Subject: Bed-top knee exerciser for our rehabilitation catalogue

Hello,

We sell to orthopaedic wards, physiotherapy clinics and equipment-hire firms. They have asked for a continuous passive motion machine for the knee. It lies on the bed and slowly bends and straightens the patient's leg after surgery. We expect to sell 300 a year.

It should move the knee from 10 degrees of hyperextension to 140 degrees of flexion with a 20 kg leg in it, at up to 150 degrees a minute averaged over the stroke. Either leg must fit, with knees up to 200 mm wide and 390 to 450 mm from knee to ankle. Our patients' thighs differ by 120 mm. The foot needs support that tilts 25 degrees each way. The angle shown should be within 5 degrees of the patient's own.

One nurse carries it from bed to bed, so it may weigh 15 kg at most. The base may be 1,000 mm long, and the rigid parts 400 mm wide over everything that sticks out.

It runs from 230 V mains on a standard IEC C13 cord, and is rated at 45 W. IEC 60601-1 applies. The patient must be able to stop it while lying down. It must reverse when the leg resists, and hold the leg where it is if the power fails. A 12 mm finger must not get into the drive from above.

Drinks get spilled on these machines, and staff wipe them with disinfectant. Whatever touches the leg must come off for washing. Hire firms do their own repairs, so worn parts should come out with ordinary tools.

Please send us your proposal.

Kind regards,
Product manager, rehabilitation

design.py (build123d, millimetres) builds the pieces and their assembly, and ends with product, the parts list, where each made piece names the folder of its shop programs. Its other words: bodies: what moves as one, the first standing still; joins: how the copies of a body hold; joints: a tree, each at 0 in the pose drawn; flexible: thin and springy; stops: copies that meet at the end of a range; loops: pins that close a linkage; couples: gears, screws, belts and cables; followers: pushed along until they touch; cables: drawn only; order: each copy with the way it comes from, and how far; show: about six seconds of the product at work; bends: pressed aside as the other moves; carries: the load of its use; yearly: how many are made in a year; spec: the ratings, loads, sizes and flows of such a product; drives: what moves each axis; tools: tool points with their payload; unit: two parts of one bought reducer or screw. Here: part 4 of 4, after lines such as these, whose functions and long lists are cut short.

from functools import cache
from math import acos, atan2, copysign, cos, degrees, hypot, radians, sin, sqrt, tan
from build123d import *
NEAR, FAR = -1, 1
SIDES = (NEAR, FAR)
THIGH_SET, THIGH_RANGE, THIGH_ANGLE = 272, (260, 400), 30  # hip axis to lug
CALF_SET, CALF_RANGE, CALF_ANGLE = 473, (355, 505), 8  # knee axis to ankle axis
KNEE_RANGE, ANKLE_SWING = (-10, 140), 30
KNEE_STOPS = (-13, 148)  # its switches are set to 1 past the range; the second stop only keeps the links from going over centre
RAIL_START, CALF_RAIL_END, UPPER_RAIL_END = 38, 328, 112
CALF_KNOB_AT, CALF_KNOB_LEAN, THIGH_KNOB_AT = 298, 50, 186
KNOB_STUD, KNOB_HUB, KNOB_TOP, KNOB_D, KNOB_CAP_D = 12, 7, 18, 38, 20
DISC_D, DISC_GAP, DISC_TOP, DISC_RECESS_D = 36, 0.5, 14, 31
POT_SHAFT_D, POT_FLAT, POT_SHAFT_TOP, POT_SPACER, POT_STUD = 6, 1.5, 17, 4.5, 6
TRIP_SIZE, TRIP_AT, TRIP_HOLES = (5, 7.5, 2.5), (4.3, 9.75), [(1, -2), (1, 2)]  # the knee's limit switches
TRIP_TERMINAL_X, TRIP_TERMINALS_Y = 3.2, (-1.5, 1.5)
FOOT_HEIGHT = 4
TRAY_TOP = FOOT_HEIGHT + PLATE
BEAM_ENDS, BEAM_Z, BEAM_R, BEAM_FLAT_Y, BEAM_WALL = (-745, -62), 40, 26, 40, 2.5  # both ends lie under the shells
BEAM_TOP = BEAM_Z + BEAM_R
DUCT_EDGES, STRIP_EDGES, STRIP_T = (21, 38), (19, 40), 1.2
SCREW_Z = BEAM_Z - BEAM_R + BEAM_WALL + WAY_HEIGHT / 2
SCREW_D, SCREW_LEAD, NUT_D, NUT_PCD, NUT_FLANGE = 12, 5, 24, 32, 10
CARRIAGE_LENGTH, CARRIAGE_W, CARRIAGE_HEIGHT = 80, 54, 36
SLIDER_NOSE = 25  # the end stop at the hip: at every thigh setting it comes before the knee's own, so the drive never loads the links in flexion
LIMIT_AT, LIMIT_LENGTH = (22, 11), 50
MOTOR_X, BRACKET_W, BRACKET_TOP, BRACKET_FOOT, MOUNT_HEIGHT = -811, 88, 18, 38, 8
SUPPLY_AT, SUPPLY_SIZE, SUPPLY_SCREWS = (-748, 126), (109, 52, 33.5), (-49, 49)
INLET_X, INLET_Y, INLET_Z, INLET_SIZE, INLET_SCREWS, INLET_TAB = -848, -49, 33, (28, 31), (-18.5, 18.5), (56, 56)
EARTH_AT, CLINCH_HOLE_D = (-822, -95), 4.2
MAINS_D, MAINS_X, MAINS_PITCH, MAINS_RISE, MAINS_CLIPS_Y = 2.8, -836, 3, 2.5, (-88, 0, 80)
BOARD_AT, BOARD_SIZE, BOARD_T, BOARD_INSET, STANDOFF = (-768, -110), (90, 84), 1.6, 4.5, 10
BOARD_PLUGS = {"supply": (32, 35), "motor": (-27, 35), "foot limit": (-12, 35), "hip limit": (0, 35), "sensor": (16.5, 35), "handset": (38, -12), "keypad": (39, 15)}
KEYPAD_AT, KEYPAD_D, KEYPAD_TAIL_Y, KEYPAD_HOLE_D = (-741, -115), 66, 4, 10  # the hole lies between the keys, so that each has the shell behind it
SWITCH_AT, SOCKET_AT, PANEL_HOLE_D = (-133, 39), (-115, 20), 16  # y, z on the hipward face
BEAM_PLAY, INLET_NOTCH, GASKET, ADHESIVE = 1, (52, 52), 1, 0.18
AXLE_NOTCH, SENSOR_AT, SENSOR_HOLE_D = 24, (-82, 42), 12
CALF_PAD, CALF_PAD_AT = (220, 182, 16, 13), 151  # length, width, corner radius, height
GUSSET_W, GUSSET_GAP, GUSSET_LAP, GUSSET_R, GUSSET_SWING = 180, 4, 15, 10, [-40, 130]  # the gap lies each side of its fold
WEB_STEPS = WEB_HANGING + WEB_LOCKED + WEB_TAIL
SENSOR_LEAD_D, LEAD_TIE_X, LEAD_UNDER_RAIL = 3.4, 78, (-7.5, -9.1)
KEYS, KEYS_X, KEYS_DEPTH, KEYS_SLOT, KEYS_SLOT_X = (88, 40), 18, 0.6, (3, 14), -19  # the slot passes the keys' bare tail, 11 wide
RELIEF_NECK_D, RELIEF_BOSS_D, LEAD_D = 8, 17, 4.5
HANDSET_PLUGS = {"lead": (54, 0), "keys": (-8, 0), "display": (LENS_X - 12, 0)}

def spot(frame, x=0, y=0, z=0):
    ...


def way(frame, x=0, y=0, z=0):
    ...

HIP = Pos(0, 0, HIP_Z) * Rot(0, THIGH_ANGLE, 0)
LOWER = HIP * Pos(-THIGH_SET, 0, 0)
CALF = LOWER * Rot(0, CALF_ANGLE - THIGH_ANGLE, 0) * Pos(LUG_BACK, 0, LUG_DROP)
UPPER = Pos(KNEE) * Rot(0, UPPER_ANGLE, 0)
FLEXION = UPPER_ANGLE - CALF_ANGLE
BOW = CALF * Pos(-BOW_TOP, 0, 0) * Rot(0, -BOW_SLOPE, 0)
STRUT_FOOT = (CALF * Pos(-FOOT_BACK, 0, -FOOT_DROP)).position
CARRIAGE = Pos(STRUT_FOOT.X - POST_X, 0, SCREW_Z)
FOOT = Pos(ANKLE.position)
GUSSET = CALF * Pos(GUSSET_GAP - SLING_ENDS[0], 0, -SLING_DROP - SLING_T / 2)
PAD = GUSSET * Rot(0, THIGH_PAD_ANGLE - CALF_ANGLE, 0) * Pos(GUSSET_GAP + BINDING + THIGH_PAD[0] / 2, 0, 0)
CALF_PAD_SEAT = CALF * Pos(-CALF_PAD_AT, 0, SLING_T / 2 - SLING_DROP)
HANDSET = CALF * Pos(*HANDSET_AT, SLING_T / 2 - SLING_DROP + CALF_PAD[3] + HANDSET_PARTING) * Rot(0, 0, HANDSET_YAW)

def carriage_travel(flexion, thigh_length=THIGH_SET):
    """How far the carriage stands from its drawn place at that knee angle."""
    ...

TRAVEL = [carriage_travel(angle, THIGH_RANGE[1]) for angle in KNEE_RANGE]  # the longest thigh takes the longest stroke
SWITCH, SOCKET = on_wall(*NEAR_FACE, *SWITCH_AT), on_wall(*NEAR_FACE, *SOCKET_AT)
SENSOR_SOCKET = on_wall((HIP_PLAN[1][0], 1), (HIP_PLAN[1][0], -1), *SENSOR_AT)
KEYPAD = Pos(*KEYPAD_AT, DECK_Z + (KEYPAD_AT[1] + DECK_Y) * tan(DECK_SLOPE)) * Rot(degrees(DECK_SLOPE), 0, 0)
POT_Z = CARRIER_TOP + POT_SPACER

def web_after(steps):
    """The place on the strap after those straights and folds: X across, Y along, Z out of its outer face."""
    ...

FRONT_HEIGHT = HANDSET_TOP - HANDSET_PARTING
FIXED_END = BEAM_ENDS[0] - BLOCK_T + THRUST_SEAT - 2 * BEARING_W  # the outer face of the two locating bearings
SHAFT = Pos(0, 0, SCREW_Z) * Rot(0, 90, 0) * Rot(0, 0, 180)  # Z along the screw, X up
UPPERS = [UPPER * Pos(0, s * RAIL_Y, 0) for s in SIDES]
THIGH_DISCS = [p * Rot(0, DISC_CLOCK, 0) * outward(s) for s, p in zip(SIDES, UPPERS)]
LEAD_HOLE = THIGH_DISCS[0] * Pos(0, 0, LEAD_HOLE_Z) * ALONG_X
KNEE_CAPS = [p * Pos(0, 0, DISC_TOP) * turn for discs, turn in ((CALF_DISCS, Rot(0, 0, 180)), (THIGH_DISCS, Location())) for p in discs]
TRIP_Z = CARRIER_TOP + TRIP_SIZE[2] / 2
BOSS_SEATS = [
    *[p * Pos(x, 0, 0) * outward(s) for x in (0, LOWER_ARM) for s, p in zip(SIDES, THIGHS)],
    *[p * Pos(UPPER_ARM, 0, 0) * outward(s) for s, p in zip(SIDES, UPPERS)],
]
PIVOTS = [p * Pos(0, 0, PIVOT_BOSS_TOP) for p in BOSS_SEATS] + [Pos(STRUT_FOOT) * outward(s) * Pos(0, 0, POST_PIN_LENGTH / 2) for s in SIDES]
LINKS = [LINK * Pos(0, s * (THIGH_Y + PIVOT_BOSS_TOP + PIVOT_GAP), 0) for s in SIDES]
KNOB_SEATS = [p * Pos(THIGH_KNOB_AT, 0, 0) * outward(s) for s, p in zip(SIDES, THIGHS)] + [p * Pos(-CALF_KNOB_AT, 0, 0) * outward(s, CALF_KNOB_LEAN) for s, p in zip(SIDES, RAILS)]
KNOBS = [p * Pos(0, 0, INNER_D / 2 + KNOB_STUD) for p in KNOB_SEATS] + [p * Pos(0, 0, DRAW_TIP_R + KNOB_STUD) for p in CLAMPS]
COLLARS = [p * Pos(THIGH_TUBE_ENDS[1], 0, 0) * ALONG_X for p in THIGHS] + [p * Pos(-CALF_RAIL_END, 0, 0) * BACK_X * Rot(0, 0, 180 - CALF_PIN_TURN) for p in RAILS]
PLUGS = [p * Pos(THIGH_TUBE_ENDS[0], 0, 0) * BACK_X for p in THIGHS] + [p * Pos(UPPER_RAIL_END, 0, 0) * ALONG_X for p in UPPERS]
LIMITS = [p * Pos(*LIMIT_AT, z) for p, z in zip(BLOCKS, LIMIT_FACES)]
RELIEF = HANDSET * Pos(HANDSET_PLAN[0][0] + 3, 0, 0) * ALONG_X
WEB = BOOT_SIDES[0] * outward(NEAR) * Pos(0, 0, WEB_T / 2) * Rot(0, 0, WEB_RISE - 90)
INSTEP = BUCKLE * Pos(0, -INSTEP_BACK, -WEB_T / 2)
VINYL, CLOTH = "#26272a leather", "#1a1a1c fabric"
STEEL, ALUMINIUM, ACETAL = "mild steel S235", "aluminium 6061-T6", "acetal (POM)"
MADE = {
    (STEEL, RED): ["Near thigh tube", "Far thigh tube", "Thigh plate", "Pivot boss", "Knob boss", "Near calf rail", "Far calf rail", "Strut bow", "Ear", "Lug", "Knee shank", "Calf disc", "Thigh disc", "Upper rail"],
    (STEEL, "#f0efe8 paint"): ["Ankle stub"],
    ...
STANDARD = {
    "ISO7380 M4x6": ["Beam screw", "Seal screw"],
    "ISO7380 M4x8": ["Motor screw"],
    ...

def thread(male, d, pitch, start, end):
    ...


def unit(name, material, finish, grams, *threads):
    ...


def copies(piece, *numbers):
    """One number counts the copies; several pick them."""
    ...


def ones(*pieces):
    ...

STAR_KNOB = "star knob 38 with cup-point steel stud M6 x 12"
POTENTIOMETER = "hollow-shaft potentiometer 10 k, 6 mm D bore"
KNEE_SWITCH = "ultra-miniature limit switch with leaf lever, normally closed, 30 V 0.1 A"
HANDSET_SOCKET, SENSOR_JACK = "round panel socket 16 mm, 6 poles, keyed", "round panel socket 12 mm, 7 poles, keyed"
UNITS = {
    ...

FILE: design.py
    "Limit switch": unit("inductive limit switch M8 x 1, 50 long, flush, 2 mm on all metals, 24 V, NPN, normally closed", "brass", "nickel", 14, thread(True, 8, 1, (0, 0, 0), (0, 0, LIMIT_LENGTH))),
    "Stop pin": unit("round-head grooved pin ISO 8746 4 x 5", "steel", "zinc steel", 0.9),
    "Knee stop": unit("hardened dowel pin ISO 8734 5 x 18", "bearing steel 100Cr6", "steel", 2.7),
    "Trunnion pin": unit("hardened dowel pin ISO 8734 6 x 12", "bearing steel 100Cr6", "steel", 2.6),
    "Post dowel": unit("hardened dowel pin ISO 8734 5 x 16", "bearing steel 100Cr6", "steel", 2.4),
    "Guard pin": unit("slotted spring pin ISO 8752 3 x 32", "stainless spring steel 301", "stainless steel", 1.1),
    "Pivot screw": unit("flanged button head screw ISO 7380-2 M5 x 16", "stainless steel 304", "stainless steel", 3.7, thread(True, 5, 0.8, (0, 0, 0), (0, 0, -16))),
    "Clamp pin": unit("hardened dowel pin ISO 8734 4 x 24", "bearing steel 100Cr6", "steel", 2.4),
    "Power supply": unit("encapsulated medical power supply 100-240 V to 24 V 45 W, covered terminals", "PBT-GF30", "black plastic", 260),
    "Mains inlet": unit("IEC C14 inlet 250 V 10 A with two fuses 5 x 20 T1A", "PA6-GF30", "black plastic", 20),
    "Mains clip": unit("self-adhesive cable clip 12 x 12", "PA6", "white plastic", 0.4),
    "Earth lug": unit("ring terminal M4", "copper", "tin", 0.4),
    "Power switch": unit("round snap-in rocker switch 16 mm, double pole, 250 V 3 A, insulated receptacles", "PA6", "black plastic", 5),
    "Keypad": unit("membrane keypad, 4 keys with stop, self-adhesive, bare 5-way tail at 1 mm pitch", "PET", "#9fdbe6 plastic", 5),
    "Handset keys": unit("membrane keypad, 7 keys with stop, self-adhesive, bare 10-way tail at 1 mm pitch", "PET", "#b4e4ea plastic", 4),
    "Display": unit("I2C LCD module 5 V", "glass", "#30382c plastic", 14),
    "Handset socket": unit(HANDSET_SOCKET, "PA6", "black plastic", 7, thread(True, PANEL_HOLE_D - 0.2, 1, (0, 0, 0), (0, 0, -12))),
    "Handset socket nut": unit("panel nut 16 mm", "brass", "nickel", 3, thread(False, PANEL_HOLE_D - 0.2, 1, (0, 0, 0), (0, 0, 3))),
    "Handset socket gasket": unit("panel gasket 16 mm", "rubber", "black rubber", 0.1),
    "Sensor socket gasket": unit("panel gasket 12 mm", "rubber", "black rubber", 0.08),
    "Handset plug": unit("round cable plug 16 mm, 6 poles, keyed", "PA6", "black plastic", 12),
    "Sensor socket": unit(SENSOR_JACK, "brass", "nickel", 6, thread(True, SENSOR_HOLE_D - 0.2, 1, (0, 0, 0), (0, 0, -12))),
    "Sensor socket nut": unit("panel nut 12 mm", "brass", "nickel", 2, thread(False, SENSOR_HOLE_D - 0.2, 1, (0, 0, 0), (0, 0, 3))),
    "Sensor plug": unit("round cable plug 12 mm, 7 poles, keyed", "PA6", "black plastic", 8),
    "Strain relief": unit("cable strain relief 5 mm", "TPE", "black rubber", 2),
    "Potentiometer": unit(POTENTIOMETER, "PBT-GF30", "black plastic", 3),
    "Potentiometer rotor": unit(POTENTIOMETER, "PBT-GF30", "white plastic", 0.5),
    "Sensor standoff": unit("hex standoff M2.5 x 4.5, stud 6", "brass", "nickel", 0.6, thread(True, 2.5, 0.45, (0, 0, 0), (0, 0, -POT_STUD)), thread(False, 2.5, 0.45, (0, 0, POT_SPACER), (0, 0, 1))),
    "Knee switch": unit(KNEE_SWITCH, "PBT-GF30", "black plastic", 0.2),
    "Switch lever": {**unit(KNEE_SWITCH, "stainless spring steel 301", "stainless steel", 0.03), "flexible": True},
    "Lead grommet": unit("rubber sleeve grommet 3.5 x 4.6", "rubber", "black rubber", 0.04),
    "Earth washer": unit("toothed lock washer M4", "steel", "zinc steel", 0.15),
    "Knee bush": unit("flanged plain bearing 10 x 12, flange 15", ACETAL, "dark grey plastic", 0.35),
    "Thrust washer": unit("plain thrust washer 10.1 x 13.5 x 1", ACETAL, "dark grey plastic", 0.1),
    "Pivot sleeve": unit("steel spacer 8 x 5.2 x 9", "steel", "zinc steel", 2),
    "Tube plug": unit("ribbed tube plug 20", "TPE", "black plastic", 2),
    "Knob": unit(STAR_KNOB, "PA6-GF30", "black plastic", 17, thread(True, 6, 1, (0, 0, 0), (0, 0, -KNOB_STUD))),
    "Knob cap": unit(STAR_KNOB, "PA6", "#f2efcf plastic", 0.4),
    "Buckle": unit("side-release buckle 25, pronged half with ladder lock", "acetal (POM)", "black plastic", 5),
    "Strap keeper": unit("webbing end clip 25", "acetal (POM)", "black plastic", 2.5),
    "Buckle socket": unit("side-release buckle 25, socket half", "acetal (POM)", "black plastic", 5),
    "Pad tape": unit("hook and loop tape 50 x 80, self-adhesive hook and sew-on loop, closed", "fabric", CLOTH, 3),
    "Long sling tape": unit("sew-on hook and loop tape 20 x 156, closed", "fabric", CLOTH, 2),
    "Short sling tape": unit("sew-on hook and loop tape 20 x 40, closed", "fabric", CLOTH, 0.5),
    "Hook tape": unit("sew-on hook tape 30 x 70", "fabric", CLOTH, 0.7),
    "Loop tape": unit("sew-on loop tape 30 x 180", "fabric", CLOTH, 1.6),
    "Lead tie": unit("cable tie 3.6", "PA6", "clear", 0.4),
    "Lanyard": unit("braided cord loop 2 x 40", "fabric", CLOTH, 0.15),
    "Card ring": unit("jump ring 14 x 1.6", "steel", "nickel", 0.65),
    "Cord tie": unit("releasable cable tie 4.8", "PA6", "#d81c1c plastic", 1),
}

CALF_WELDMENT = ones("Near calf rail", "Far calf rail", "Strut bow") + copies("Ear", 2) + copies("Lug", 2) + copies("Knee shank", 1, 2) + copies("Calf disc", 2) + copies("Knob boss", 3, 4)
SLING_TRIM = copies("Sling binding", 2) + copies("Notch binding", 2) + copies("Long sling tape", 2) + copies("Short sling tape", 2)
STRAP_TRIM = ones("Near strap binding", "Hook tape", "Far strap binding", "Loop tape")
HANDSET_COPIES = ones("Handset back", "Handset front", "Handset board", "Display", "Lens", "Handset keys", "Strain relief") + copies("Case screw", 4)
BODIES = {
    "base": ["Beam-1"],
    "screw": ones("Ball screw", "Screw hub", "Spider", "Motor hub", "Gearmotor shaft") + copies("Hub screw", 2) + ["Bearing inner ring-1"] + copies("Thrust inner ring", 2) + copies("Bearing spacer", 2) + copies("Bearing nut", 2),
    "carriage": ones("Carriage", "Trunnion", "Ball nut", "Post", "Post pin") + copies("Trunnion pin", 2) + copies("Nut screw", 4) + copies("Slider", 2) + copies("Slider screw", 4) + copies("Pivot sleeve", 7, 8) + copies("Pivot screw", 7, 8)
    + copies("Post dowel", 2) + copies("Post screw", 2) + copies("Post guard", 2) + copies("Guard pin", 2),
    "calf": CALF_WELDMENT + HANDSET_COPIES + ones("Calf sling", "Gusset", "Calf pad foam", "Calf pad cover", "Near strap", "Far strap", "Potentiometer rotor") + SLING_TRIM + STRAP_TRIM + copies("Pivot bush", 1, 2, 7, 8)
    + copies("Collar", 3, 4) + copies("Stop pin", 3, 4) + copies("Knee pin", 2) + copies("Knee washer", 2) + copies("Knee nut", 2) + copies("Knee stop", 2) + copies("Knee cap", 2) + copies("Knob", 3, 4) + copies("Knob cap", 2),
    "lower thigh": ones("Near thigh tube", "Far thigh tube", "Thigh plate") + copies("Pivot boss", 4) + copies("Pivot sleeve", 4) + copies("Pivot screw", 4)
    + copies("Knob boss", 2) + copies("Collar", 2) + copies("Stop pin", 2) + copies("Tube plug", 2) + copies("Knob", 2),
    "thigh pad": ones("Thigh pad back", "Thigh pad foam", "Thigh pad cover"),
    "hip": copies("Hip pin", 2) + copies("Hip clip", 2) + copies("Hip head", 2) + copies("Head screw", 2) + copies("Thigh inner tube", 2),
    "near upper thigh": ["Upper rail-1", "Knee shank-3", "Thigh disc-1", "Knee bush-1", "Thrust washer-1", "Knee cap-3", "Pivot boss-5", "Pivot sleeve-5", "Pivot screw-5", "Tube plug-3", "Potentiometer-1", "Lead grommet-1", "Lead tie-1"]
    + copies("Sensor screw", 2) + copies("Sensor standoff", 2) + copies("Switch carrier", 2) + copies("Knee switch", 2) + copies("Switch lever", 2) + copies("Switch screw", 4),
    "far upper thigh": ["Upper rail-2", "Knee shank-4", "Thigh disc-2", "Knee bush-2", "Thrust washer-2", "Knee cap-4", "Pivot boss-6", "Pivot sleeve-6", "Pivot screw-6", "Tube plug-4"],
    "near link": ["Near link-1", "Cord tie-1", *copies("Pivot bush", 3, 5)],
    "far link": ["Far link-1", *copies("Pivot bush", 4, 6)],
    "calf extension": copies("Calf inner tube", 2) + ones("Near ankle clamp", "Far ankle clamp") + copies("Clamp pin", 2) + copies("Friction washer", 2) + copies("Knob", 5, 6) + copies("Knob cap", 3, 4),
    "foot": ones("Yoke", "Footplate", "Sole back", "Sole foam", "Sole cover", "Toe pocket", "Heel wrap", "Heel binding", "Pad tape", "Instruction card", "Card ring", "Lanyard") + copies("Ankle stub", 2)
    + ones("Foot strap", "Instep pad", "Instep binding", "Instep sleeve", "Buckle", "Strap keeper", "Buckle socket"),
}


def joined(how, *pairs):
    return [[a, b, how] for a, b in pairs]


JOINS = [
    *joined("glue", *[(c, "Beam-1") for c in copies("Duct cover", 2)], ("Finger guard-1", "Foot tray-1"), ("Keypad-1", "Foot housing-1"), ("Lens-1", "Handset front-1"), ("Handset keys-1", "Handset front-1")),
    *joined("glue", *zip(copies("Shell block", 8), ["Foot housing-1"] * 4 + ["Hip shell-1"] * 4), *zip(copies("Rubber foot", 8), ["Foot tray-1"] * 4 + ["Hip tray-1"] * 4)),
    *joined("glue", ("Drip tray-1", "End block-1"), *[(c, "Foot tray-1") for c in copies("Mains clip", 3)]),
    # The hook half of the pad tape is stuck on and its loop half sewn on, so that the boot peels off for washing
    *joined("glue", ("Pad tape-1", "Footplate-1")),
    *joined("sew", ("Pad tape-1", "Sole back-1")),
    # Medium thread locker, which a key or spanner undoes
    *joined("glue", *zip(copies("Knee nut", 2), copies("Knee pin", 2)), *zip(copies("Pivot screw", 8), copies("Pivot boss", 6) + ["Post pin-1"] * 2), *zip(copies("Head screw", 2), copies("Hip head", 2))),
    *joined("glue", *[(c, "Ball screw-1") for c in copies("Bearing nut", 2)], *zip(copies("Hub screw", 2), ones("Motor hub", "Screw hub")), *[(c, "Carriage-1") for c in copies("Slider screw", 4) + copies("Post screw", 2)], *[(c, "Trunnion-1") for c in copies("Nut screw", 4)]),
    *joined("press", ("Handset plug-1", "Handset socket-1"), ("Sensor plug-1", "Sensor socket-1")),  # each plug latches, and is freed by its sleeve
    *joined("press", *[(c, "Foot tray-1") for c in copies("Standoff", 4) + copies("Clinch nut", 8) + ["Earth stud-1"]], *zip(copies("Hip bush", 2), copies("Hip cheek", 2)), ("Lead grommet-1", "Thigh disc-1")),
    *joined("press", *[(c, "Carriage-1") for c in copies("Post dowel", 2)], *[(c, "Trunnion-1") for c in copies("Trunnion pin", 2)], *[(pin, c) for pin in copies("Guard pin", 2) for c in ["Post-1", *copies("Post guard", 2)]]),
    *joined("press", *zip(copies("Pivot bush", 8), ["Lug-1", "Lug-2", "Near link-1", "Far link-1", "Near link-1", "Far link-1", "Ear-1", "Ear-2"])),
    *joined("press", *zip(copies("Stop pin", 4), ones("Near thigh tube", "Far thigh tube", "Near calf rail", "Far calf rail")), *zip(copies("Tube plug", 4), ones("Near thigh tube", "Far thigh tube") + copies("Upper rail", 2))),
    *joined("press", *zip(copies("Knee bush", 2), copies("Thigh disc", 2)), *zip(copies("Knee stop", 2), copies("Calf disc", 2)), *zip(copies("Clamp pin", 2), ones("Near ankle clamp", "Far ankle clamp"))),
    *joined("snap", ("Power switch-1", "Foot housing-1"), *zip(copies("Knee cap", 4), copies("Calf disc", 2) + copies("Thigh disc", 2))),
    # TIG fillet welds
    *joined("weld", *[(part, rail) for k, rail in enumerate(ones("Near calf rail", "Far calf rail"), 1) for part in ("Strut bow-1", f"Lug-{k}", f"Knee shank-{k}", f"Knob boss-{k + 2}")]),
    *joined("weld", *[(part, tube) for k, tube in enumerate(ones("Near thigh tube", "Far thigh tube"), 1) for part in ("Thigh plate-1", f"Pivot boss-{k}", f"Pivot boss-{k + 2}", f"Knob boss-{k}")]),
    *joined("weld", *[(part, f"Upper rail-{k}") for k in (1, 2) for part in (f"Knee shank-{k + 2}", f"Pivot boss-{k + 4}")], *zip(copies("Knee shank", 4), copies("Calf disc", 2) + copies("Thigh disc", 2))),
    *joined("weld", *[(c, "Strut bow-1") for c in copies("Ear", 2)], *[(c, "Yoke-1") for c in copies("Ankle stub", 2) + ["Footplate-1"]], ("Post pin-1", "Post-1")),
    *joined("solder", ("Display-1", "Handset board-1")),
    *joined("sew", *[(c, "Calf sling-1") for c in ones("Calf pad cover", "Near strap", "Far strap", "Gusset") + SLING_TRIM], *[(c, "Thigh pad back-1") for c in ones("Thigh pad cover", "Gusset")]),
    *joined("sew", *zip(STRAP_TRIM, ["Near strap-1"] * 2 + ["Far strap-1"] * 2), *[(c, "Instep pad-1") for c in ones("Instep binding", "Instep sleeve", "Foot strap")]),
    *joined("sew", *[(c, "Sole back-1") for c in ones("Sole cover", "Toe pocket", "Heel wrap")], ("Lanyard-1", "Toe pocket-1"), ("Heel binding-1", "Heel wrap-1"), ("Foot strap-1", "Heel wrap-1")),
    *joined("tie", ("Foot strap-1", "Buckle-1")),  # reeved round the ladder lock's two bars, the strap holds where its tail is drawn to
    *joined("clamp", ("Strap keeper-1", "Foot strap-1")),
    *joined("sew", ("Buckle socket-1", "Heel wrap-1")),  # by a short tab of webbing
    *joined("tie", ("Cord tie-1", "Near link-1"), ("Lead tie-1", "Upper rail-1")),
    *joined("linked", ("Instruction card-1", "Card ring-1"), ("Lanyard-1", "Card ring-1")),
    *joined("rests", ("Handset back-1", "Calf pad cover-1")),
]

X, Y, Z = [1, 0, 0], [0, 1, 0], [0, 0, 1]
END_STOP = BEAM_ENDS[1] - SLIDER_NOSE - CARRIAGE_LENGTH / 2 - CARRIAGE.position.X  # the carriage's travel to the hip block
KNEE_END = max(k / 20 for k in range(20 * KNEE_STOPS[1]) if carriage_travel(k / 20) <= END_STOP)
KNEE_SPAN = [round(angle - FLEXION, 1) for angle in (KNEE_STOPS[0], KNEE_END)]
SHOW_THIGH = 68
THIGH_SPAN, CALF_SPAN = [k - THIGH_SET for k in THIGH_RANGE], [k - CALF_SET for k in CALF_RANGE]
ANKLE_SPAN = [CALF_ANGLE - ANKLE_SWING, CALF_ANGLE + ANKLE_SWING]


def hinge(name, on, moves, frame, **more):
    return {"name": name, "type": "hinge", "on": on, "moves": moves, "at": spot(frame), "axis": Y, **more}


JOINTS = [
    {"name": "carriage", "type": "slide", "on": "base", "moves": "carriage", "at": spot(CARRIAGE), "axis": X, "range": TRAVEL, "after": {"thigh length": THIGH_SPAN[1]}},
    {"name": "screw", "type": "hinge", "on": "base", "moves": "screw", "at": spot(SHAFT, 0, 0, FIXED_END), "axis": X},
    hinge("strut foot", "carriage", "calf", Pos(STRUT_FOOT)),
    hinge("lug", "calf", "lower thigh", LOWER),
    {"name": "thigh length", "type": "slide", "on": "lower thigh", "moves": "hip", "at": spot(LOWER, THIGH_KNOB_AT), "axis": way(LOWER, 1), "range": THIGH_SPAN, "after": {"carriage": 0}, "holds_by": ["Knob-1", "Thigh inner tube-1"]},
    hinge("knee", "calf", "near upper thigh", UPPERS[0], range=KNEE_SPAN, after={"thigh length": 0}),
    hinge("far knee", "calf", "far upper thigh", UPPERS[1]),
    hinge("thigh pad", "calf", "thigh pad", GUSSET, range=GUSSET_SWING, flexes="Gusset-1"),
    hinge("near link", "lower thigh", "near link", LINKS[0]),
    hinge("far link", "lower thigh", "far link", LINKS[1]),
    {"name": "calf length", "type": "slide", "on": "calf", "moves": "calf extension", "at": spot(CALF, -CALF_KNOB_AT), "axis": way(CALF, -1), "range": CALF_SPAN, "holds_by": ["Knob-3", "Calf inner tube-1"]},
    hinge("ankle", "calf extension", "foot", FOOT, range=ANKLE_SPAN, holds_by=["Friction washer-1", "Ankle stub-1"]),
]


def put(parts, direction=None, travel=40, **more):
    return {"put": parts if isinstance(parts, list) else [parts], **({"from": list(direction), "travel": travel} if direction else {}), **more}


def each(parts, frames, travel=30):
    """One step a copy, each coming down the Z of its place."""
    return [put(part, way(frame, 0, 0, 1), travel) for part, frame in zip(parts, frames)]


def group(name, steps, *way_in, **more):
    return [{"group": name, "steps": steps}, put("@" + name, *way_in, **more)]


def across(side):
    return [0, side, 0]


BACK, DOWN = [-1, 0, 0], [0, 0, -1]
PAIRS = list(enumerate(SIDES, 1))
CALF_UP, CALF_DOWN, TO_KNEE, TO_FOOT = way(CALF, 0, 0, 1), way(CALF, 0, 0, -1), way(CALF, 1), way(CALF, -1)
ORDER = [
    put("Beam-1"),
    put("Beam screw-1", across(NEAR)),
    *group("carriage", [
        put("Carriage-1"), put(copies("Post dowel", 2), across(NEAR)),
        *group("post", [put("Post-1"), put("Post pin-1", across(NEAR)), put(copies("Guard pin", 2), across(NEAR)), *[put(f"Post guard-{k}", across(s)) for k, s in PAIRS]], across(NEAR), 50),
        put(copies("Post screw", 2), across(NEAR), 50), put("Trunnion-1", X), *[put(f"Trunnion pin-{k}", across(s)) for k, s in PAIRS],
        *[step for k, s in PAIRS for step in (put(f"Slider-{k}", across(s)), put(copies("Slider screw", 2 * k - 1, 2 * k), across(s)))],
        put(["Ball screw-1", "Ball nut-1"], X, 300), put(copies("Nut screw", 4), X),
    ], BACK, 730),
    put("End block-1", BACK, 70), put("Hip block-1", X, 60), put(copies("Block screw", 4), BACK, 50), put(copies("Block screw", 5, 6, 7, 8), X, 50),
    *[put([f"Thrust outer ring-{k}", f"Thrust inner ring-{k}"], BACK, 50) for k in (2, 1)], put(ones("Bearing outer ring", "Bearing inner ring"), X),
    *[put(f"{piece}-{k}", [s, 0, 0], 60) for k, s in PAIRS for piece in ("Bearing spacer", "Bearing nut", "Limit switch", "Switch nut")],
    put("Bearing plate-1", BACK), put(copies("Plate screw", 3), BACK), put("Screw hub-1", BACK), put("Hub screw-2", Z), put("Spider-1", BACK),
    *group("foot tray", [
        put("Foot tray-1"), put(copies("Standoff", 4) + copies("Clinch nut", 6) + ["Earth stud-1"], DOWN), put(copies("Clinch nut", 7, 8), X), put(copies("Rubber foot", 4), DOWN), put(copies("Rubber mount", 4) + copies("Mains clip", 3) + ["Finger guard-1"], Z),
    ], DOWN),
    put(copies("Tray screw", 2), DOWN),
    *group("motor", [
        put(["Gearmotor-1", "Gearmotor shaft-1"]), put("Motor bracket-1", X), put(copies("Motor screw", 4), X), put("Motor hub-1", X), put("Hub screw-1", Z),
    ], path=[[-24, 0, 0], [0, 0, 70]]),
    put(copies("Mount screw", 4), Z, 60),
    put("Mains inlet-1", BACK), put(copies("Inlet screw", 2), BACK), put("Earth washer-1", Z), put("Earth lug-1", Z), put("Earth nut-1", Z),
    put("Power supply-1", Z, 60), put(copies("Supply screw", 2), Z), put("Main board-1", Z, 60), put(copies("Board screw", 4), Z),
    *[step for k, s in PAIRS for step in (
        *group(f"hip cheek {k}", [put(f"Hip cheek-{k}"), put(f"Hip bush-{k}", across(s)), put(f"Hip pin-{k}", across(-s), 50), put(f"Hip clip-{k}", Z, 20)], across(s)),
        put(copies("Cheek screw", 2 * k - 1, 2 * k), across(s)),
    )],
    *group("hip tray", [put("Hip tray-1"), put(copies("Rubber foot", 5, 6, 7, 8), DOWN)], DOWN, 60),
    put(copies("Tray screw", 3, 4), DOWN),
    # The leads are laid into the open ducts with their plugs on, and covered afterwards
    put(copies("Duct cover", 2) + ["Drip tray-1"], Z), *[put(c, X, 700) for c in copies("Slot seal", 2)], put(copies("Seal screw", 2), X),
    *group("foot housing", [
        put("Foot housing-1"), put(copies("Shell block", 4), DOWN),
        *each(ones("Keypad", "Power switch", "Handset socket gasket", "Handset socket"), [KEYPAD, SWITCH, SOCKET, SOCKET]), put("Handset socket nut-1", way(SOCKET, 0, 0, -1), 15),
    ], Z, 90),
    *group("hip shell", [
        put("Hip shell-1"), put(copies("Shell block", 5, 6, 7, 8), DOWN), *each(ones("Sensor socket gasket", "Sensor socket"), [SENSOR_SOCKET] * 2), put("Sensor socket nut-1", way(SENSOR_SOCKET, 0, 0, -1), 15),
    ], Z, 110),
    put(copies("Shell screw", 8), DOWN),
    *[step for k, s in PAIRS for step in group(f"hip head {k}", [put(f"Hip head-{k}"), put(f"Thigh inner tube-{k}", way(HIP, -1))], across(s), 70)],
    put(copies("Head screw", 2), way(HIP, 1), 15),
    *group("lower thigh", [
        put("Thigh plate-1"), put("Near thigh tube-1", across(NEAR)), put("Far thigh tube-1", across(FAR)),
        *each(copies("Pivot boss", 4), BOSS_SEATS), *each(copies("Knob boss", 2), KNOB_SEATS), *each(copies("Collar", 2), COLLARS), *each(copies("Tube plug", 2), PLUGS),
    ], way(HIP, -1), 200),
    *[put(f"Stop pin-{k}", path=[way(HIP, 0, 0, -7), [0, s * 90, 0]]) for k, s in PAIRS],
    *group("calf", [
        put("Strut bow-1"), put(ones("Near calf rail", "Far calf rail"), CALF_UP), put(copies("Ear", 2), way(BOW, -1)), put(copies("Lug", 2), CALF_DOWN),
        put(copies("Knee shank", 2), TO_KNEE), put(copies("Calf disc", 2), TO_KNEE), *each(copies("Knob boss", 3, 4), KNOB_SEATS[2:]),
        *[put(f"Knee stop-{k}", across(s)) for k, s in PAIRS], put(copies("Collar", 3, 4), TO_FOOT), *[put(f"Pivot bush-{n}", across(SIDES[1 - n % 2]), 20) for n in (1, 2, 7, 8)],
    ], Z, 80),
    *[step for k, s in PAIRS for step in (
        *group(f"upper thigh {k}", [
            put(f"Upper rail-{k}"), put(f"Knee shank-{k + 2}", way(UPPER, -1)), put(f"Thigh disc-{k}", way(UPPER, -1)), put(f"Pivot boss-{k + 4}", across(s)), put(f"Knee bush-{k}", across(-s)), put(f"Tube plug-{k + 2}", way(UPPER, 1)),
        ], across(s)),
        put(f"Thrust washer-{k}", across(s)), put(f"Knee pin-{k}", across(s)), put(f"Knee washer-{k}", across(-s)), put(f"Knee nut-{k}", across(-s)),
        *group(f"link {k}", [put(("Near link-1", "Far link-1")[k - 1]), put(copies("Pivot bush", k + 2, k + 4), across(s))], across(s)),
        put(copies("Pivot sleeve", *range(k, 9, 2)), across(s), 20), put(copies("Pivot screw", *range(k, 9, 2)), across(s), 20),
    )],
    *each(["Lead grommet-1"], [LEAD_HOLE], 6), put(copies("Switch carrier", 2), across(NEAR)), *[put([f"Knee switch-{k}", f"Switch lever-{k}"], across(NEAR)) for k in (1, 2)],
    # With the knee held 1 degree past each end of its range, that end's carrier is slid until its switch opens, and clamped
    put(copies("Switch screw", 4) + copies("Sensor standoff", 2), across(NEAR)),
    put(["Potentiometer-1", "Potentiometer rotor-1"], across(NEAR)), put(copies("Sensor screw", 2), across(NEAR)), *each(copies("Knee cap", 4), KNEE_CAPS, 15),
    put("Cord tie-1", in_place="tied"), put("Lead tie-1", in_place="tied"),
    *group("foot", [
        put("Yoke-1"), *[put(f"Ankle stub-{k}", across(s)) for k, s in PAIRS], put("Footplate-1", X),
        *[step for k, s in PAIRS for step in group(f"extension {k}", [
            put(("Near ankle clamp-1", "Far ankle clamp-1")[k - 1]), put(f"Calf inner tube-{k}", TO_KNEE), put(f"Clamp pin-{k}", across(-s)), put(f"Friction washer-{k}", across(-s)),
        ], across(s))],
    ], TO_FOOT, 130),
    put(copies("Stop pin", 3, 4), Y, 20),
    *[put([f"Knob-{k}"] + [f"Knob cap-{k - 2}"] * (k > 2), way(frame, 0, 0, 1), 25) for k, frame in enumerate(KNOBS, 1)],
    # Sling, bindings, tapes, both pads, gusset and calf straps are sewn together beforehand, and wrapped round the rails as one
    put("Calf sling-1", in_place="wound"), put(SLING_TRIM + ["Gusset-1"], in_place="wound"), *each(ones("Calf pad foam", "Calf pad cover"), [CALF] * 2, 50),
    *group("thigh pad", [put("Thigh pad back-1"), *each(ones("Thigh pad foam", "Thigh pad cover"), [PAD] * 2)], way(PAD, 0, 0, 1), 70),
    *group("boot", [
        put("Sole back-1"), put("Sole foam-1", X), put("Sole cover-1", X), put("Toe pocket-1", BACK), put("Heel wrap-1", X, 150), put("Heel binding-1", X), put("Buckle socket-1", Y),
        put("Pad tape-1", BACK),
    ], Z, 280),
    put("Foot strap-1", in_place="threaded"),
    *group("instep pad", [put("Instep pad-1"), put("Instep binding-1", way(INSTEP, 0, 0, -1)), put("Instep sleeve-1", way(INSTEP, 0, 0, 1))], along="Foot strap-1"),
    put("Buckle-1", along="Foot strap-1"), put("Strap keeper-1", way(WEB * web_after(WEB_STEPS), 0, 1), 15),
    put("Instruction card-1", BACK), put("Card ring-1", in_place="opened"), put("Lanyard-1", in_place="threaded"),
    *group("handset", [
        put("Handset back-1"), *group("handset board", [put("Handset board-1"), put("Display-1", CALF_UP)], CALF_UP), put("Strain relief-1", CALF_UP),
        *group("handset front", [put("Handset front-1"), put(ones("Lens", "Handset keys"), CALF_UP)], CALF_UP), put(copies("Case screw", 4), CALF_DOWN),
    ], CALF_UP, 60),
    put("Near strap-1", in_place="wound"), put("Far strap-1", in_place="wound"), put(STRAP_TRIM, in_place="wound"),
    *each(ones("Handset plug", "Sensor plug"), [SOCKET, SENSOR_SOCKET], 15),
]


def cable(d, finish, *stretches):
    """Each stretch is a body and its points; a fourth item after a point's x, y, z fixes its direction."""
    points = [(body, Vector(*p[:3]), p[3] if len(p) > 3 else None) for body, *line in stretches for p in line]
    through = []
    for k, (body, p, fixed) in enumerate(points):
        before, after = points[max(k - 1, 0)][1], points[min(k + 1, len(points) - 1)][1]
        direction = Vector(*fixed) if fixed else sum((v.normalized() for v in (p - before, after - p) if v.length), Vector())
        through.append([body, [round(v, 2) for v in p], [round(v, 4) for v in direction.normalized()]])
    return {"d": d, "finish": finish, "through": through}


def coil(points, radius, pitch):
    """Four points a turn of a cord that is coiled about a line through those points."""
    line, out, through = Edge.make_spline([Vector(*p) for p in points]), Vector(0, 0, 1), []
    count = 4 * round(line.length / pitch)
    for k in range(count + 1):
        along = line % (k / count)
        out = along.cross(out).normalized()
        through.append((*(line @ (k / count) + out * radius), tuple(along.cross(out) * radius + along * pitch / radians(360))))
    return through


def port(frame, z, sense):
    """A cable's end on the Z axis of a place, running with that axis or against it."""
    return (*spot(frame, 0, 0, z), way(frame, 0, 0, sense))


def tail_end(frame, at):
    """A flat tail's end in its socket, which opens toward +X."""
    return (*spot(frame, at[0] + 2, at[1], BOARD_T + 1), way(frame, -1))


def by_switch(side, y, rise):
    """A point in line with a knee switch's terminals."""
    return (*spot(THIGH_DISCS[0], TRIP_AT[0] + TRIP_TERMINAL_X, side * y, TRIP_Z + rise), way(THIGH_DISCS[0], 0, side))

def plug(name):
    return (BOARD_AT[0] + BOARD_PLUGS[name][0], BOARD_AT[1] + BOARD_PLUGS[name][1], FOOT_HEIGHT + STANDOFF + BOARD_T + 0.5, DOWN)


def over(name, z=28):
    return (*plug(name)[:2], z, DOWN)


LEFT, DUCT_Y, DUCT_Z = across(NEAR), sum(DUCT_EDGES) / 2, BEAM_TOP - STRIP_T - 2.7
AC_X, DC_X, TERMINAL_Y, TERMINAL_Z = SUPPLY_AT[0] - 41, SUPPLY_AT[0] + 41, SUPPLY_AT[1] - 14, TRAY_TOP + 18
INLET_BACK, UNDER_BEAM = INLET_X + 20, (TRAY_TOP + BEAM_Z - BEAM_R) / 2
LEAD_SLACK = [(-540, -94, 3, X), (-340, -92, 3, X), (-322, -108, 3, LEFT), (-340, -124, 3, BACK), (-560, -128, 3, BACK), (-614, -150, 6, LEFT)]  # on the bed beside the beam; it makes the lead 1.5 m long
LEAD_LOOP = [(-172, -168, 4), (-150, -138, 17), (-130, -90, -3), (-110, -45, -9), (-76, -22, -10), (-35, -28, -9), (12, -46, -9), (44, -38, -9), (50, -8, -9), (34, 30, -9), (4, 48, -6), (-24, 36, 0)]
COIL = coil([(-276, -103, 32), (-232, -176, 15), (-172, -214, 26), (-128, -194, 80), (-104, -168, 118), (-78, -150, 127), (-48, -136, 122), spot(UPPERS[0], UPPER_RAIL_END + 6, 6, -22)], 5.5, 4.4)
COIL_SAG = len(COIL) // 2
KEYS_LOOP = [(-16, 14, X), (36, 14, X), (40, 10, DOWN), (36, 6.5, BACK), (12, 6.5, BACK)]
BROWN_X, BLUE_X, MAINS_Z = MAINS_X - MAINS_PITCH / 2, MAINS_X + MAINS_PITCH / 2, TRAY_TOP + MAINS_RISE
SHEATH_END, CORE_D, CORE_PITCH = 10.5, 0.6, 1.1
# Mains, 100 to 240 V, 0.5 A: inlet with a fuse in each core, double-pole rocker switch, power supply; the earth core goes to its own stud in the tray. The cores are double insulated, and clipped to the tray.
# 24 V, 1.9 A, from the supply to the main board: motor (1.25 A, limited to 1.5 A by its DRV8871 bridge), cut-off relay in the motor's lead, both limit switches of the beam (the hip's by the far duct).
# 5 V, 0.5 A, from the main board's converter: processor, the motor's Hall encoder (in the motor's lead), body keypad, knee potentiometer and knee switches (coiled cord, near duct) and hand controller (plug-in lead).
# The encoder holds the speed, checks the potentiometer, and gives the carriage's travel per degree, from which the processor knows the thigh setting and corrects the angle for it.
# A latch holds the relay. It drops without the processor, and stays dropped until the next start, on either stop key, a pulled controller or key tail, the watchdog,
# or a drive toward an end whose loop is open; each end's loop runs through its knee switch and its limit switch, both normally closed.
# The leads of switch, socket and keypad are long enough to be plugged in with the housing lifted, and the controller's key tail with its case open.
CABLES = [
    cable(MAINS_D, "brown plastic", ("base", (INLET_BACK, INLET_Y - 7, 38, X), (-818, -67, 39, LEFT), (-818, -122, 46, LEFT), (-796, -146, 47, X), (-725, -147, 46), port(SWITCH * Pos(-3, 3, 0), -18, 1))),
    cable(MAINS_D, "blue plastic", ("base", (INLET_BACK, INLET_Y + 7, 38, X), (-816, -55, 45, LEFT), (-813, -120, 48, LEFT), (-794, -141, 48, X), (-725, -141, 46), port(SWITCH * Pos(3, 3, 0), -18, 1))),
    cable(MAINS_D, "brown plastic", ("base", port(SWITCH * Pos(-3, -3, 0), -18, -1), (-725, -148, 39), (-792, -148, 38, BACK), (-824, -129, 24), (BROWN_X, -98, MAINS_Z, Y), (BROWN_X, 90, MAINS_Z, Y),
          (-826, 118, 22), (-803, 119, 42, X), (AC_X, TERMINAL_Y + 5, TERMINAL_Z, DOWN))),
    cable(MAINS_D, "blue plastic", ("base", port(SWITCH * Pos(3, -3, 0), -18, -1), (-725, -142, 39), (-790, -143, 38, BACK), (-820, -125, 25), (BLUE_X, -98, MAINS_Z, Y), (BLUE_X, 88, MAINS_Z, Y),
          (-823, 111, 22), (-803, 110, 42, X), (AC_X, TERMINAL_Y - 4, TERMINAL_Z, DOWN))),
    cable(MAINS_D, "green plastic", ("base", (INLET_BACK, INLET_Y, 28, X), (-818, -60, 24, LEFT), (EARTH_AT[0] + 1, EARTH_AT[1] + 18, TRAY_TOP + 6), (EARTH_AT[0], EARTH_AT[1] + 4.5, TRAY_TOP + 1.6, LEFT))),
    cable(3.5, "red plastic", ("base", (DC_X, TERMINAL_Y, TERMINAL_Z, Z), (-706, 99, 38, LEFT), (-707, 84, 24), (-708, 60, UNDER_BEAM, LEFT), (-708, -52, UNDER_BEAM, LEFT), (-708, -73, 24), (-722, -77, 42, BACK), over("supply"), plug("supply"))),
    cable(3, "black plastic", ("base", (MOTOR_X, 86, SCREW_Z, X), (-800, 80, 27), (-807, 66, 14), (-818, 46, UNDER_BEAM + 1, LEFT), (-818, -24, UNDER_BEAM + 1, LEFT), (-808, -52, 20), (-799, -64, 39, LEFT), over("motor"), plug("motor"))),
    cable(2.6, "black plastic", ("base", port(LIMITS[0], LIMIT_LENGTH, 1), (-804, -32, 48, LEFT), (-790, -60, 47), over("foot limit"), plug("foot limit"))),
    cable(2.6, "black plastic", ("base", port(LIMITS[1], LIMIT_LENGTH, 1), (-28, 32, 49, Y), (-30, 48, 55), (-43, 46, DUCT_Z), (BEAM_ENDS[1] - 2, DUCT_Y, DUCT_Z, BACK), (-420, DUCT_Y, DUCT_Z), (-765, DUCT_Y, DUCT_Z, BACK),
          (-808, DUCT_Y, 61, BACK), (-826, 10, 61, LEFT), (-826, -14, 61, LEFT), (-804, -42, 58), (-780, -58, 54), over("hip limit", 34), plug("hip limit"))),
    cable(3, "grey plastic", ("base", port(SENSOR_SOCKET, GASKET - 12, -1), (-125, -80, 50, X), (-60, -80, 52, X), (-31, -56, 59, Y), (-56, -DUCT_Y, DUCT_Z, BACK), (-420, -DUCT_Y, DUCT_Z), (-748, -DUCT_Y, DUCT_Z, BACK),
          (-760, -45, 63, LEFT), (-755, -64, 61, LEFT), over("sensor", 48), plug("sensor"))),
    cable(LEAD_D, "grey plastic", ("base", port(SOCKET, GASKET - 12, -1), (-704, -118, 26), (-740, -104, 38, BACK), (-776, -104, 38, BACK), (-791, -119, 38, LEFT), (-776, -134, 38, X), (-746, -125, 41), over("handset", 26), plug("handset"))),
    cable(0.4, "grey plastic", ("base", port(KEYPAD * Pos(0, KEYPAD_TAIL_Y, 0), 0, -1), (-747, -109, 56, BACK), (-785, -104, 56, BACK), (-789, -103, 52, DOWN), (-785, -102, 48, X), (-728, -95, 48, X), (-718, -95, 38, DOWN),
          (-718, -95, 22, DOWN), tail_end(Pos(*BOARD_AT, FOOT_HEIGHT + STANDOFF), BOARD_PLUGS["keypad"]))),
    cable(LEAD_D, "black rubber", ("base", port(SOCKET, GASKET + 42, 1), (-600, -97, 10), *LEAD_SLACK, (-574, -172, 30), (-500, -160, 100)),
          ("calf", *[spot(CALF, *p) for p in LEAD_LOOP], port(RELIEF, 22, -1), port(RELIEF, -8, -1), (*spot(HANDSET, 64, 0, 11), way(HANDSET, -1)), port(HANDSET * Pos(*HANDSET_PLUGS["lead"]), BOARD_T + 0.5, -1))),
    cable(0.4, "grey plastic", ("calf", port(HANDSET * Pos(KEYS_SLOT_X, 0, 0), FRONT_HEIGHT - KEYS_DEPTH, -1), *[(*spot(HANDSET, x, 0, z), way(HANDSET, *to)) for x, z, to in KEYS_LOOP], tail_end(HANDSET, HANDSET_PLUGS["keys"]))),
    cable(SENSOR_LEAD_D, "black rubber", ("base", port(SENSOR_SOCKET, GASKET + 38, 1), (-268, -85, 41), *COIL[:COIL_SAG]),
          ("near upper thigh", *COIL[COIL_SAG:], spot(UPPERS[0], UPPER_RAIL_END + 20, -4, -18), *[(*spot(UPPERS[0], x, *LEAD_UNDER_RAIL), way(UPPER, -1)) for x in (UPPER_RAIL_END - 6, LEAD_TIE_X - 6)],
          port(LEAD_HOLE, DISC_D / 2 + 3, -1), port(LEAD_HOLE, SHEATH_END, -1))),
    # The cord's seven cores part inside the knee: three to the potentiometer, a pair to each switch
    *[cable(CORE_D, "red plastic", ("near upper thigh", port(LEAD_HOLE * Pos(k * CORE_PITCH, 0), SHEATH_END, -1), port(THIGH_DISCS[0] * Pos(7 - k, 2 * k), POT_Z, 1))) for k in (-1, 0, 1)],
    *[cable(CORE_D, finish, ("near upper thigh", port(LEAD_HOLE * Rot(0, 0, s * angle) * Pos(CORE_PITCH, 0), SHEATH_END, -1), by_switch(s, 3.5, rise), by_switch(s, TRIP_AT[1] + terminal, 0.5)))
      for s in SIDES for finish, angle, terminal, rise in zip(("white plastic", "yellow plastic"), (60, 120), TRIP_TERMINALS_Y, (0.5, 2))],
]

product = {
    "name": "Knee CPM machine",
    "yearly": 300,
    "pieces": {
        **{name: {"folder": name.lower().replace(" ", "_"), "material": material, "finish": finish, **({"flexible": True} if material == "TPE" else {})} for (material, finish), names in MADE.items() for name in names},
        **{name: {"bought": size, "finish": "stainless steel"} if size.startswith("ISO7380") else {"bought": size} for size, names in STANDARD.items() for name in names},
        **UNITS,
    },
    "bodies": BODIES,
    "joins": JOINS,
    "joints": JOINTS,
    "loops": [
        {"between": ["hip", "base"], "at": spot(HIP), "axis": Y},
        {"between": ["near link", "near upper thigh"], "at": spot(PIVOTS[4]), "axis": Y},
        {"between": ["far link", "far upper thigh"], "at": spot(PIVOTS[5]), "axis": Y},
    ],
    "couples": [{"follows": "screw", "drive": "carriage", "ratio": -360 / SCREW_LEAD, "between": ["Ball screw-1", "Ball nut-1"], "unit": True}],
    "followers": [{"joint": "thigh pad", "between": ["Thigh pad back-1", "Thigh plate-1"], "toward": 1}],
    "stops": [
        {"joint": "knee", "at": KNEE_SPAN[0], "between": ["Knee stop-1", "Thigh disc-1"]},
        {"joint": "knee", "at": KNEE_SPAN[1], "between": ["Slider-1", "Hip block-1"]},
        *[{"joint": "thigh length", "at": at, "between": ["Stop pin-1", "Thigh inner tube-1"]} for at in THIGH_SPAN],
        *[{"joint": "calf length", "at": at, "between": ["Stop pin-3", "Calf inner tube-1"]} for at in CALF_SPAN],
        *[{"joint": "ankle", "at": at, "between": ["Clamp pin-1", "Ankle stub-1"]} for at in ANKLE_SPAN],
    ],
    # 0.6 N m on a 5 mm lead at 85% gives 640 N, the bridge's 1.5 A limit 770 N, and 200 rpm 16.7 mm/s. 20 kg on the calf pad ask 540 N with the sliders' friction.
    # There is no brake but the self-locking worm
    "drives": [{"joint": "carriage", "by": ["Gearmotor-1", "Gearmotor shaft-1"], "rated": 640, "peak": 770, "speed": 16.7, "brake": True}],
    "tools": [{"on": "Calf pad cover-1", "at": spot(CALF_PAD_SEAT, 0, 0, CALF_PAD[3]), "payload_kg": 20}],
    "bends": [
        *[["Foot strap-1", c] for c in ("Calf inner tube-1", "Knob-5", "Collar-3", "Knob-3", "Knob cap-1", "Knob boss-3", "Near calf rail-1")],
        *[[c, "Knee stop-1"] for c in copies("Switch lever", 2)],
        *[[c, "Post-1"] for c in copies("Slot seal", 2)],
    ],
    "cables": CABLES,
    "order": ORDER,
    "show": [
        {"move": {"carriage": 0, "thigh length": SHOW_THIGH, "calf length": 20, "ankle": -10}, "seconds": 1},
        *[{"move": {"carriage": carriage_travel(angle, THIGH_SET + SHOW_THIGH), "thigh length": SHOW_THIGH}, "seconds": 2.5} for angle in (110, 0)],
        {"move": {"carriage": 0, "thigh length": 0, "calf length": 0, "ankle": 0}, "seconds": 1},
    ],
    "carries": [{"on": ["Calf pad cover-1"], "newtons": 100}, {"on": ["Thigh pad cover-1"], "newtons": 100}],  # a leg of 20 kg
    "spec": {
        "size": [886, 347, None], "grams": 12000, "volts": 230, "watts": 45,
        "work": [{"drive": "carriage", "by": "motor", "out": "knee", "travel": KNEE_RANGE[1] - KNEE_RANGE[0], "rated": 640}],
    },
}
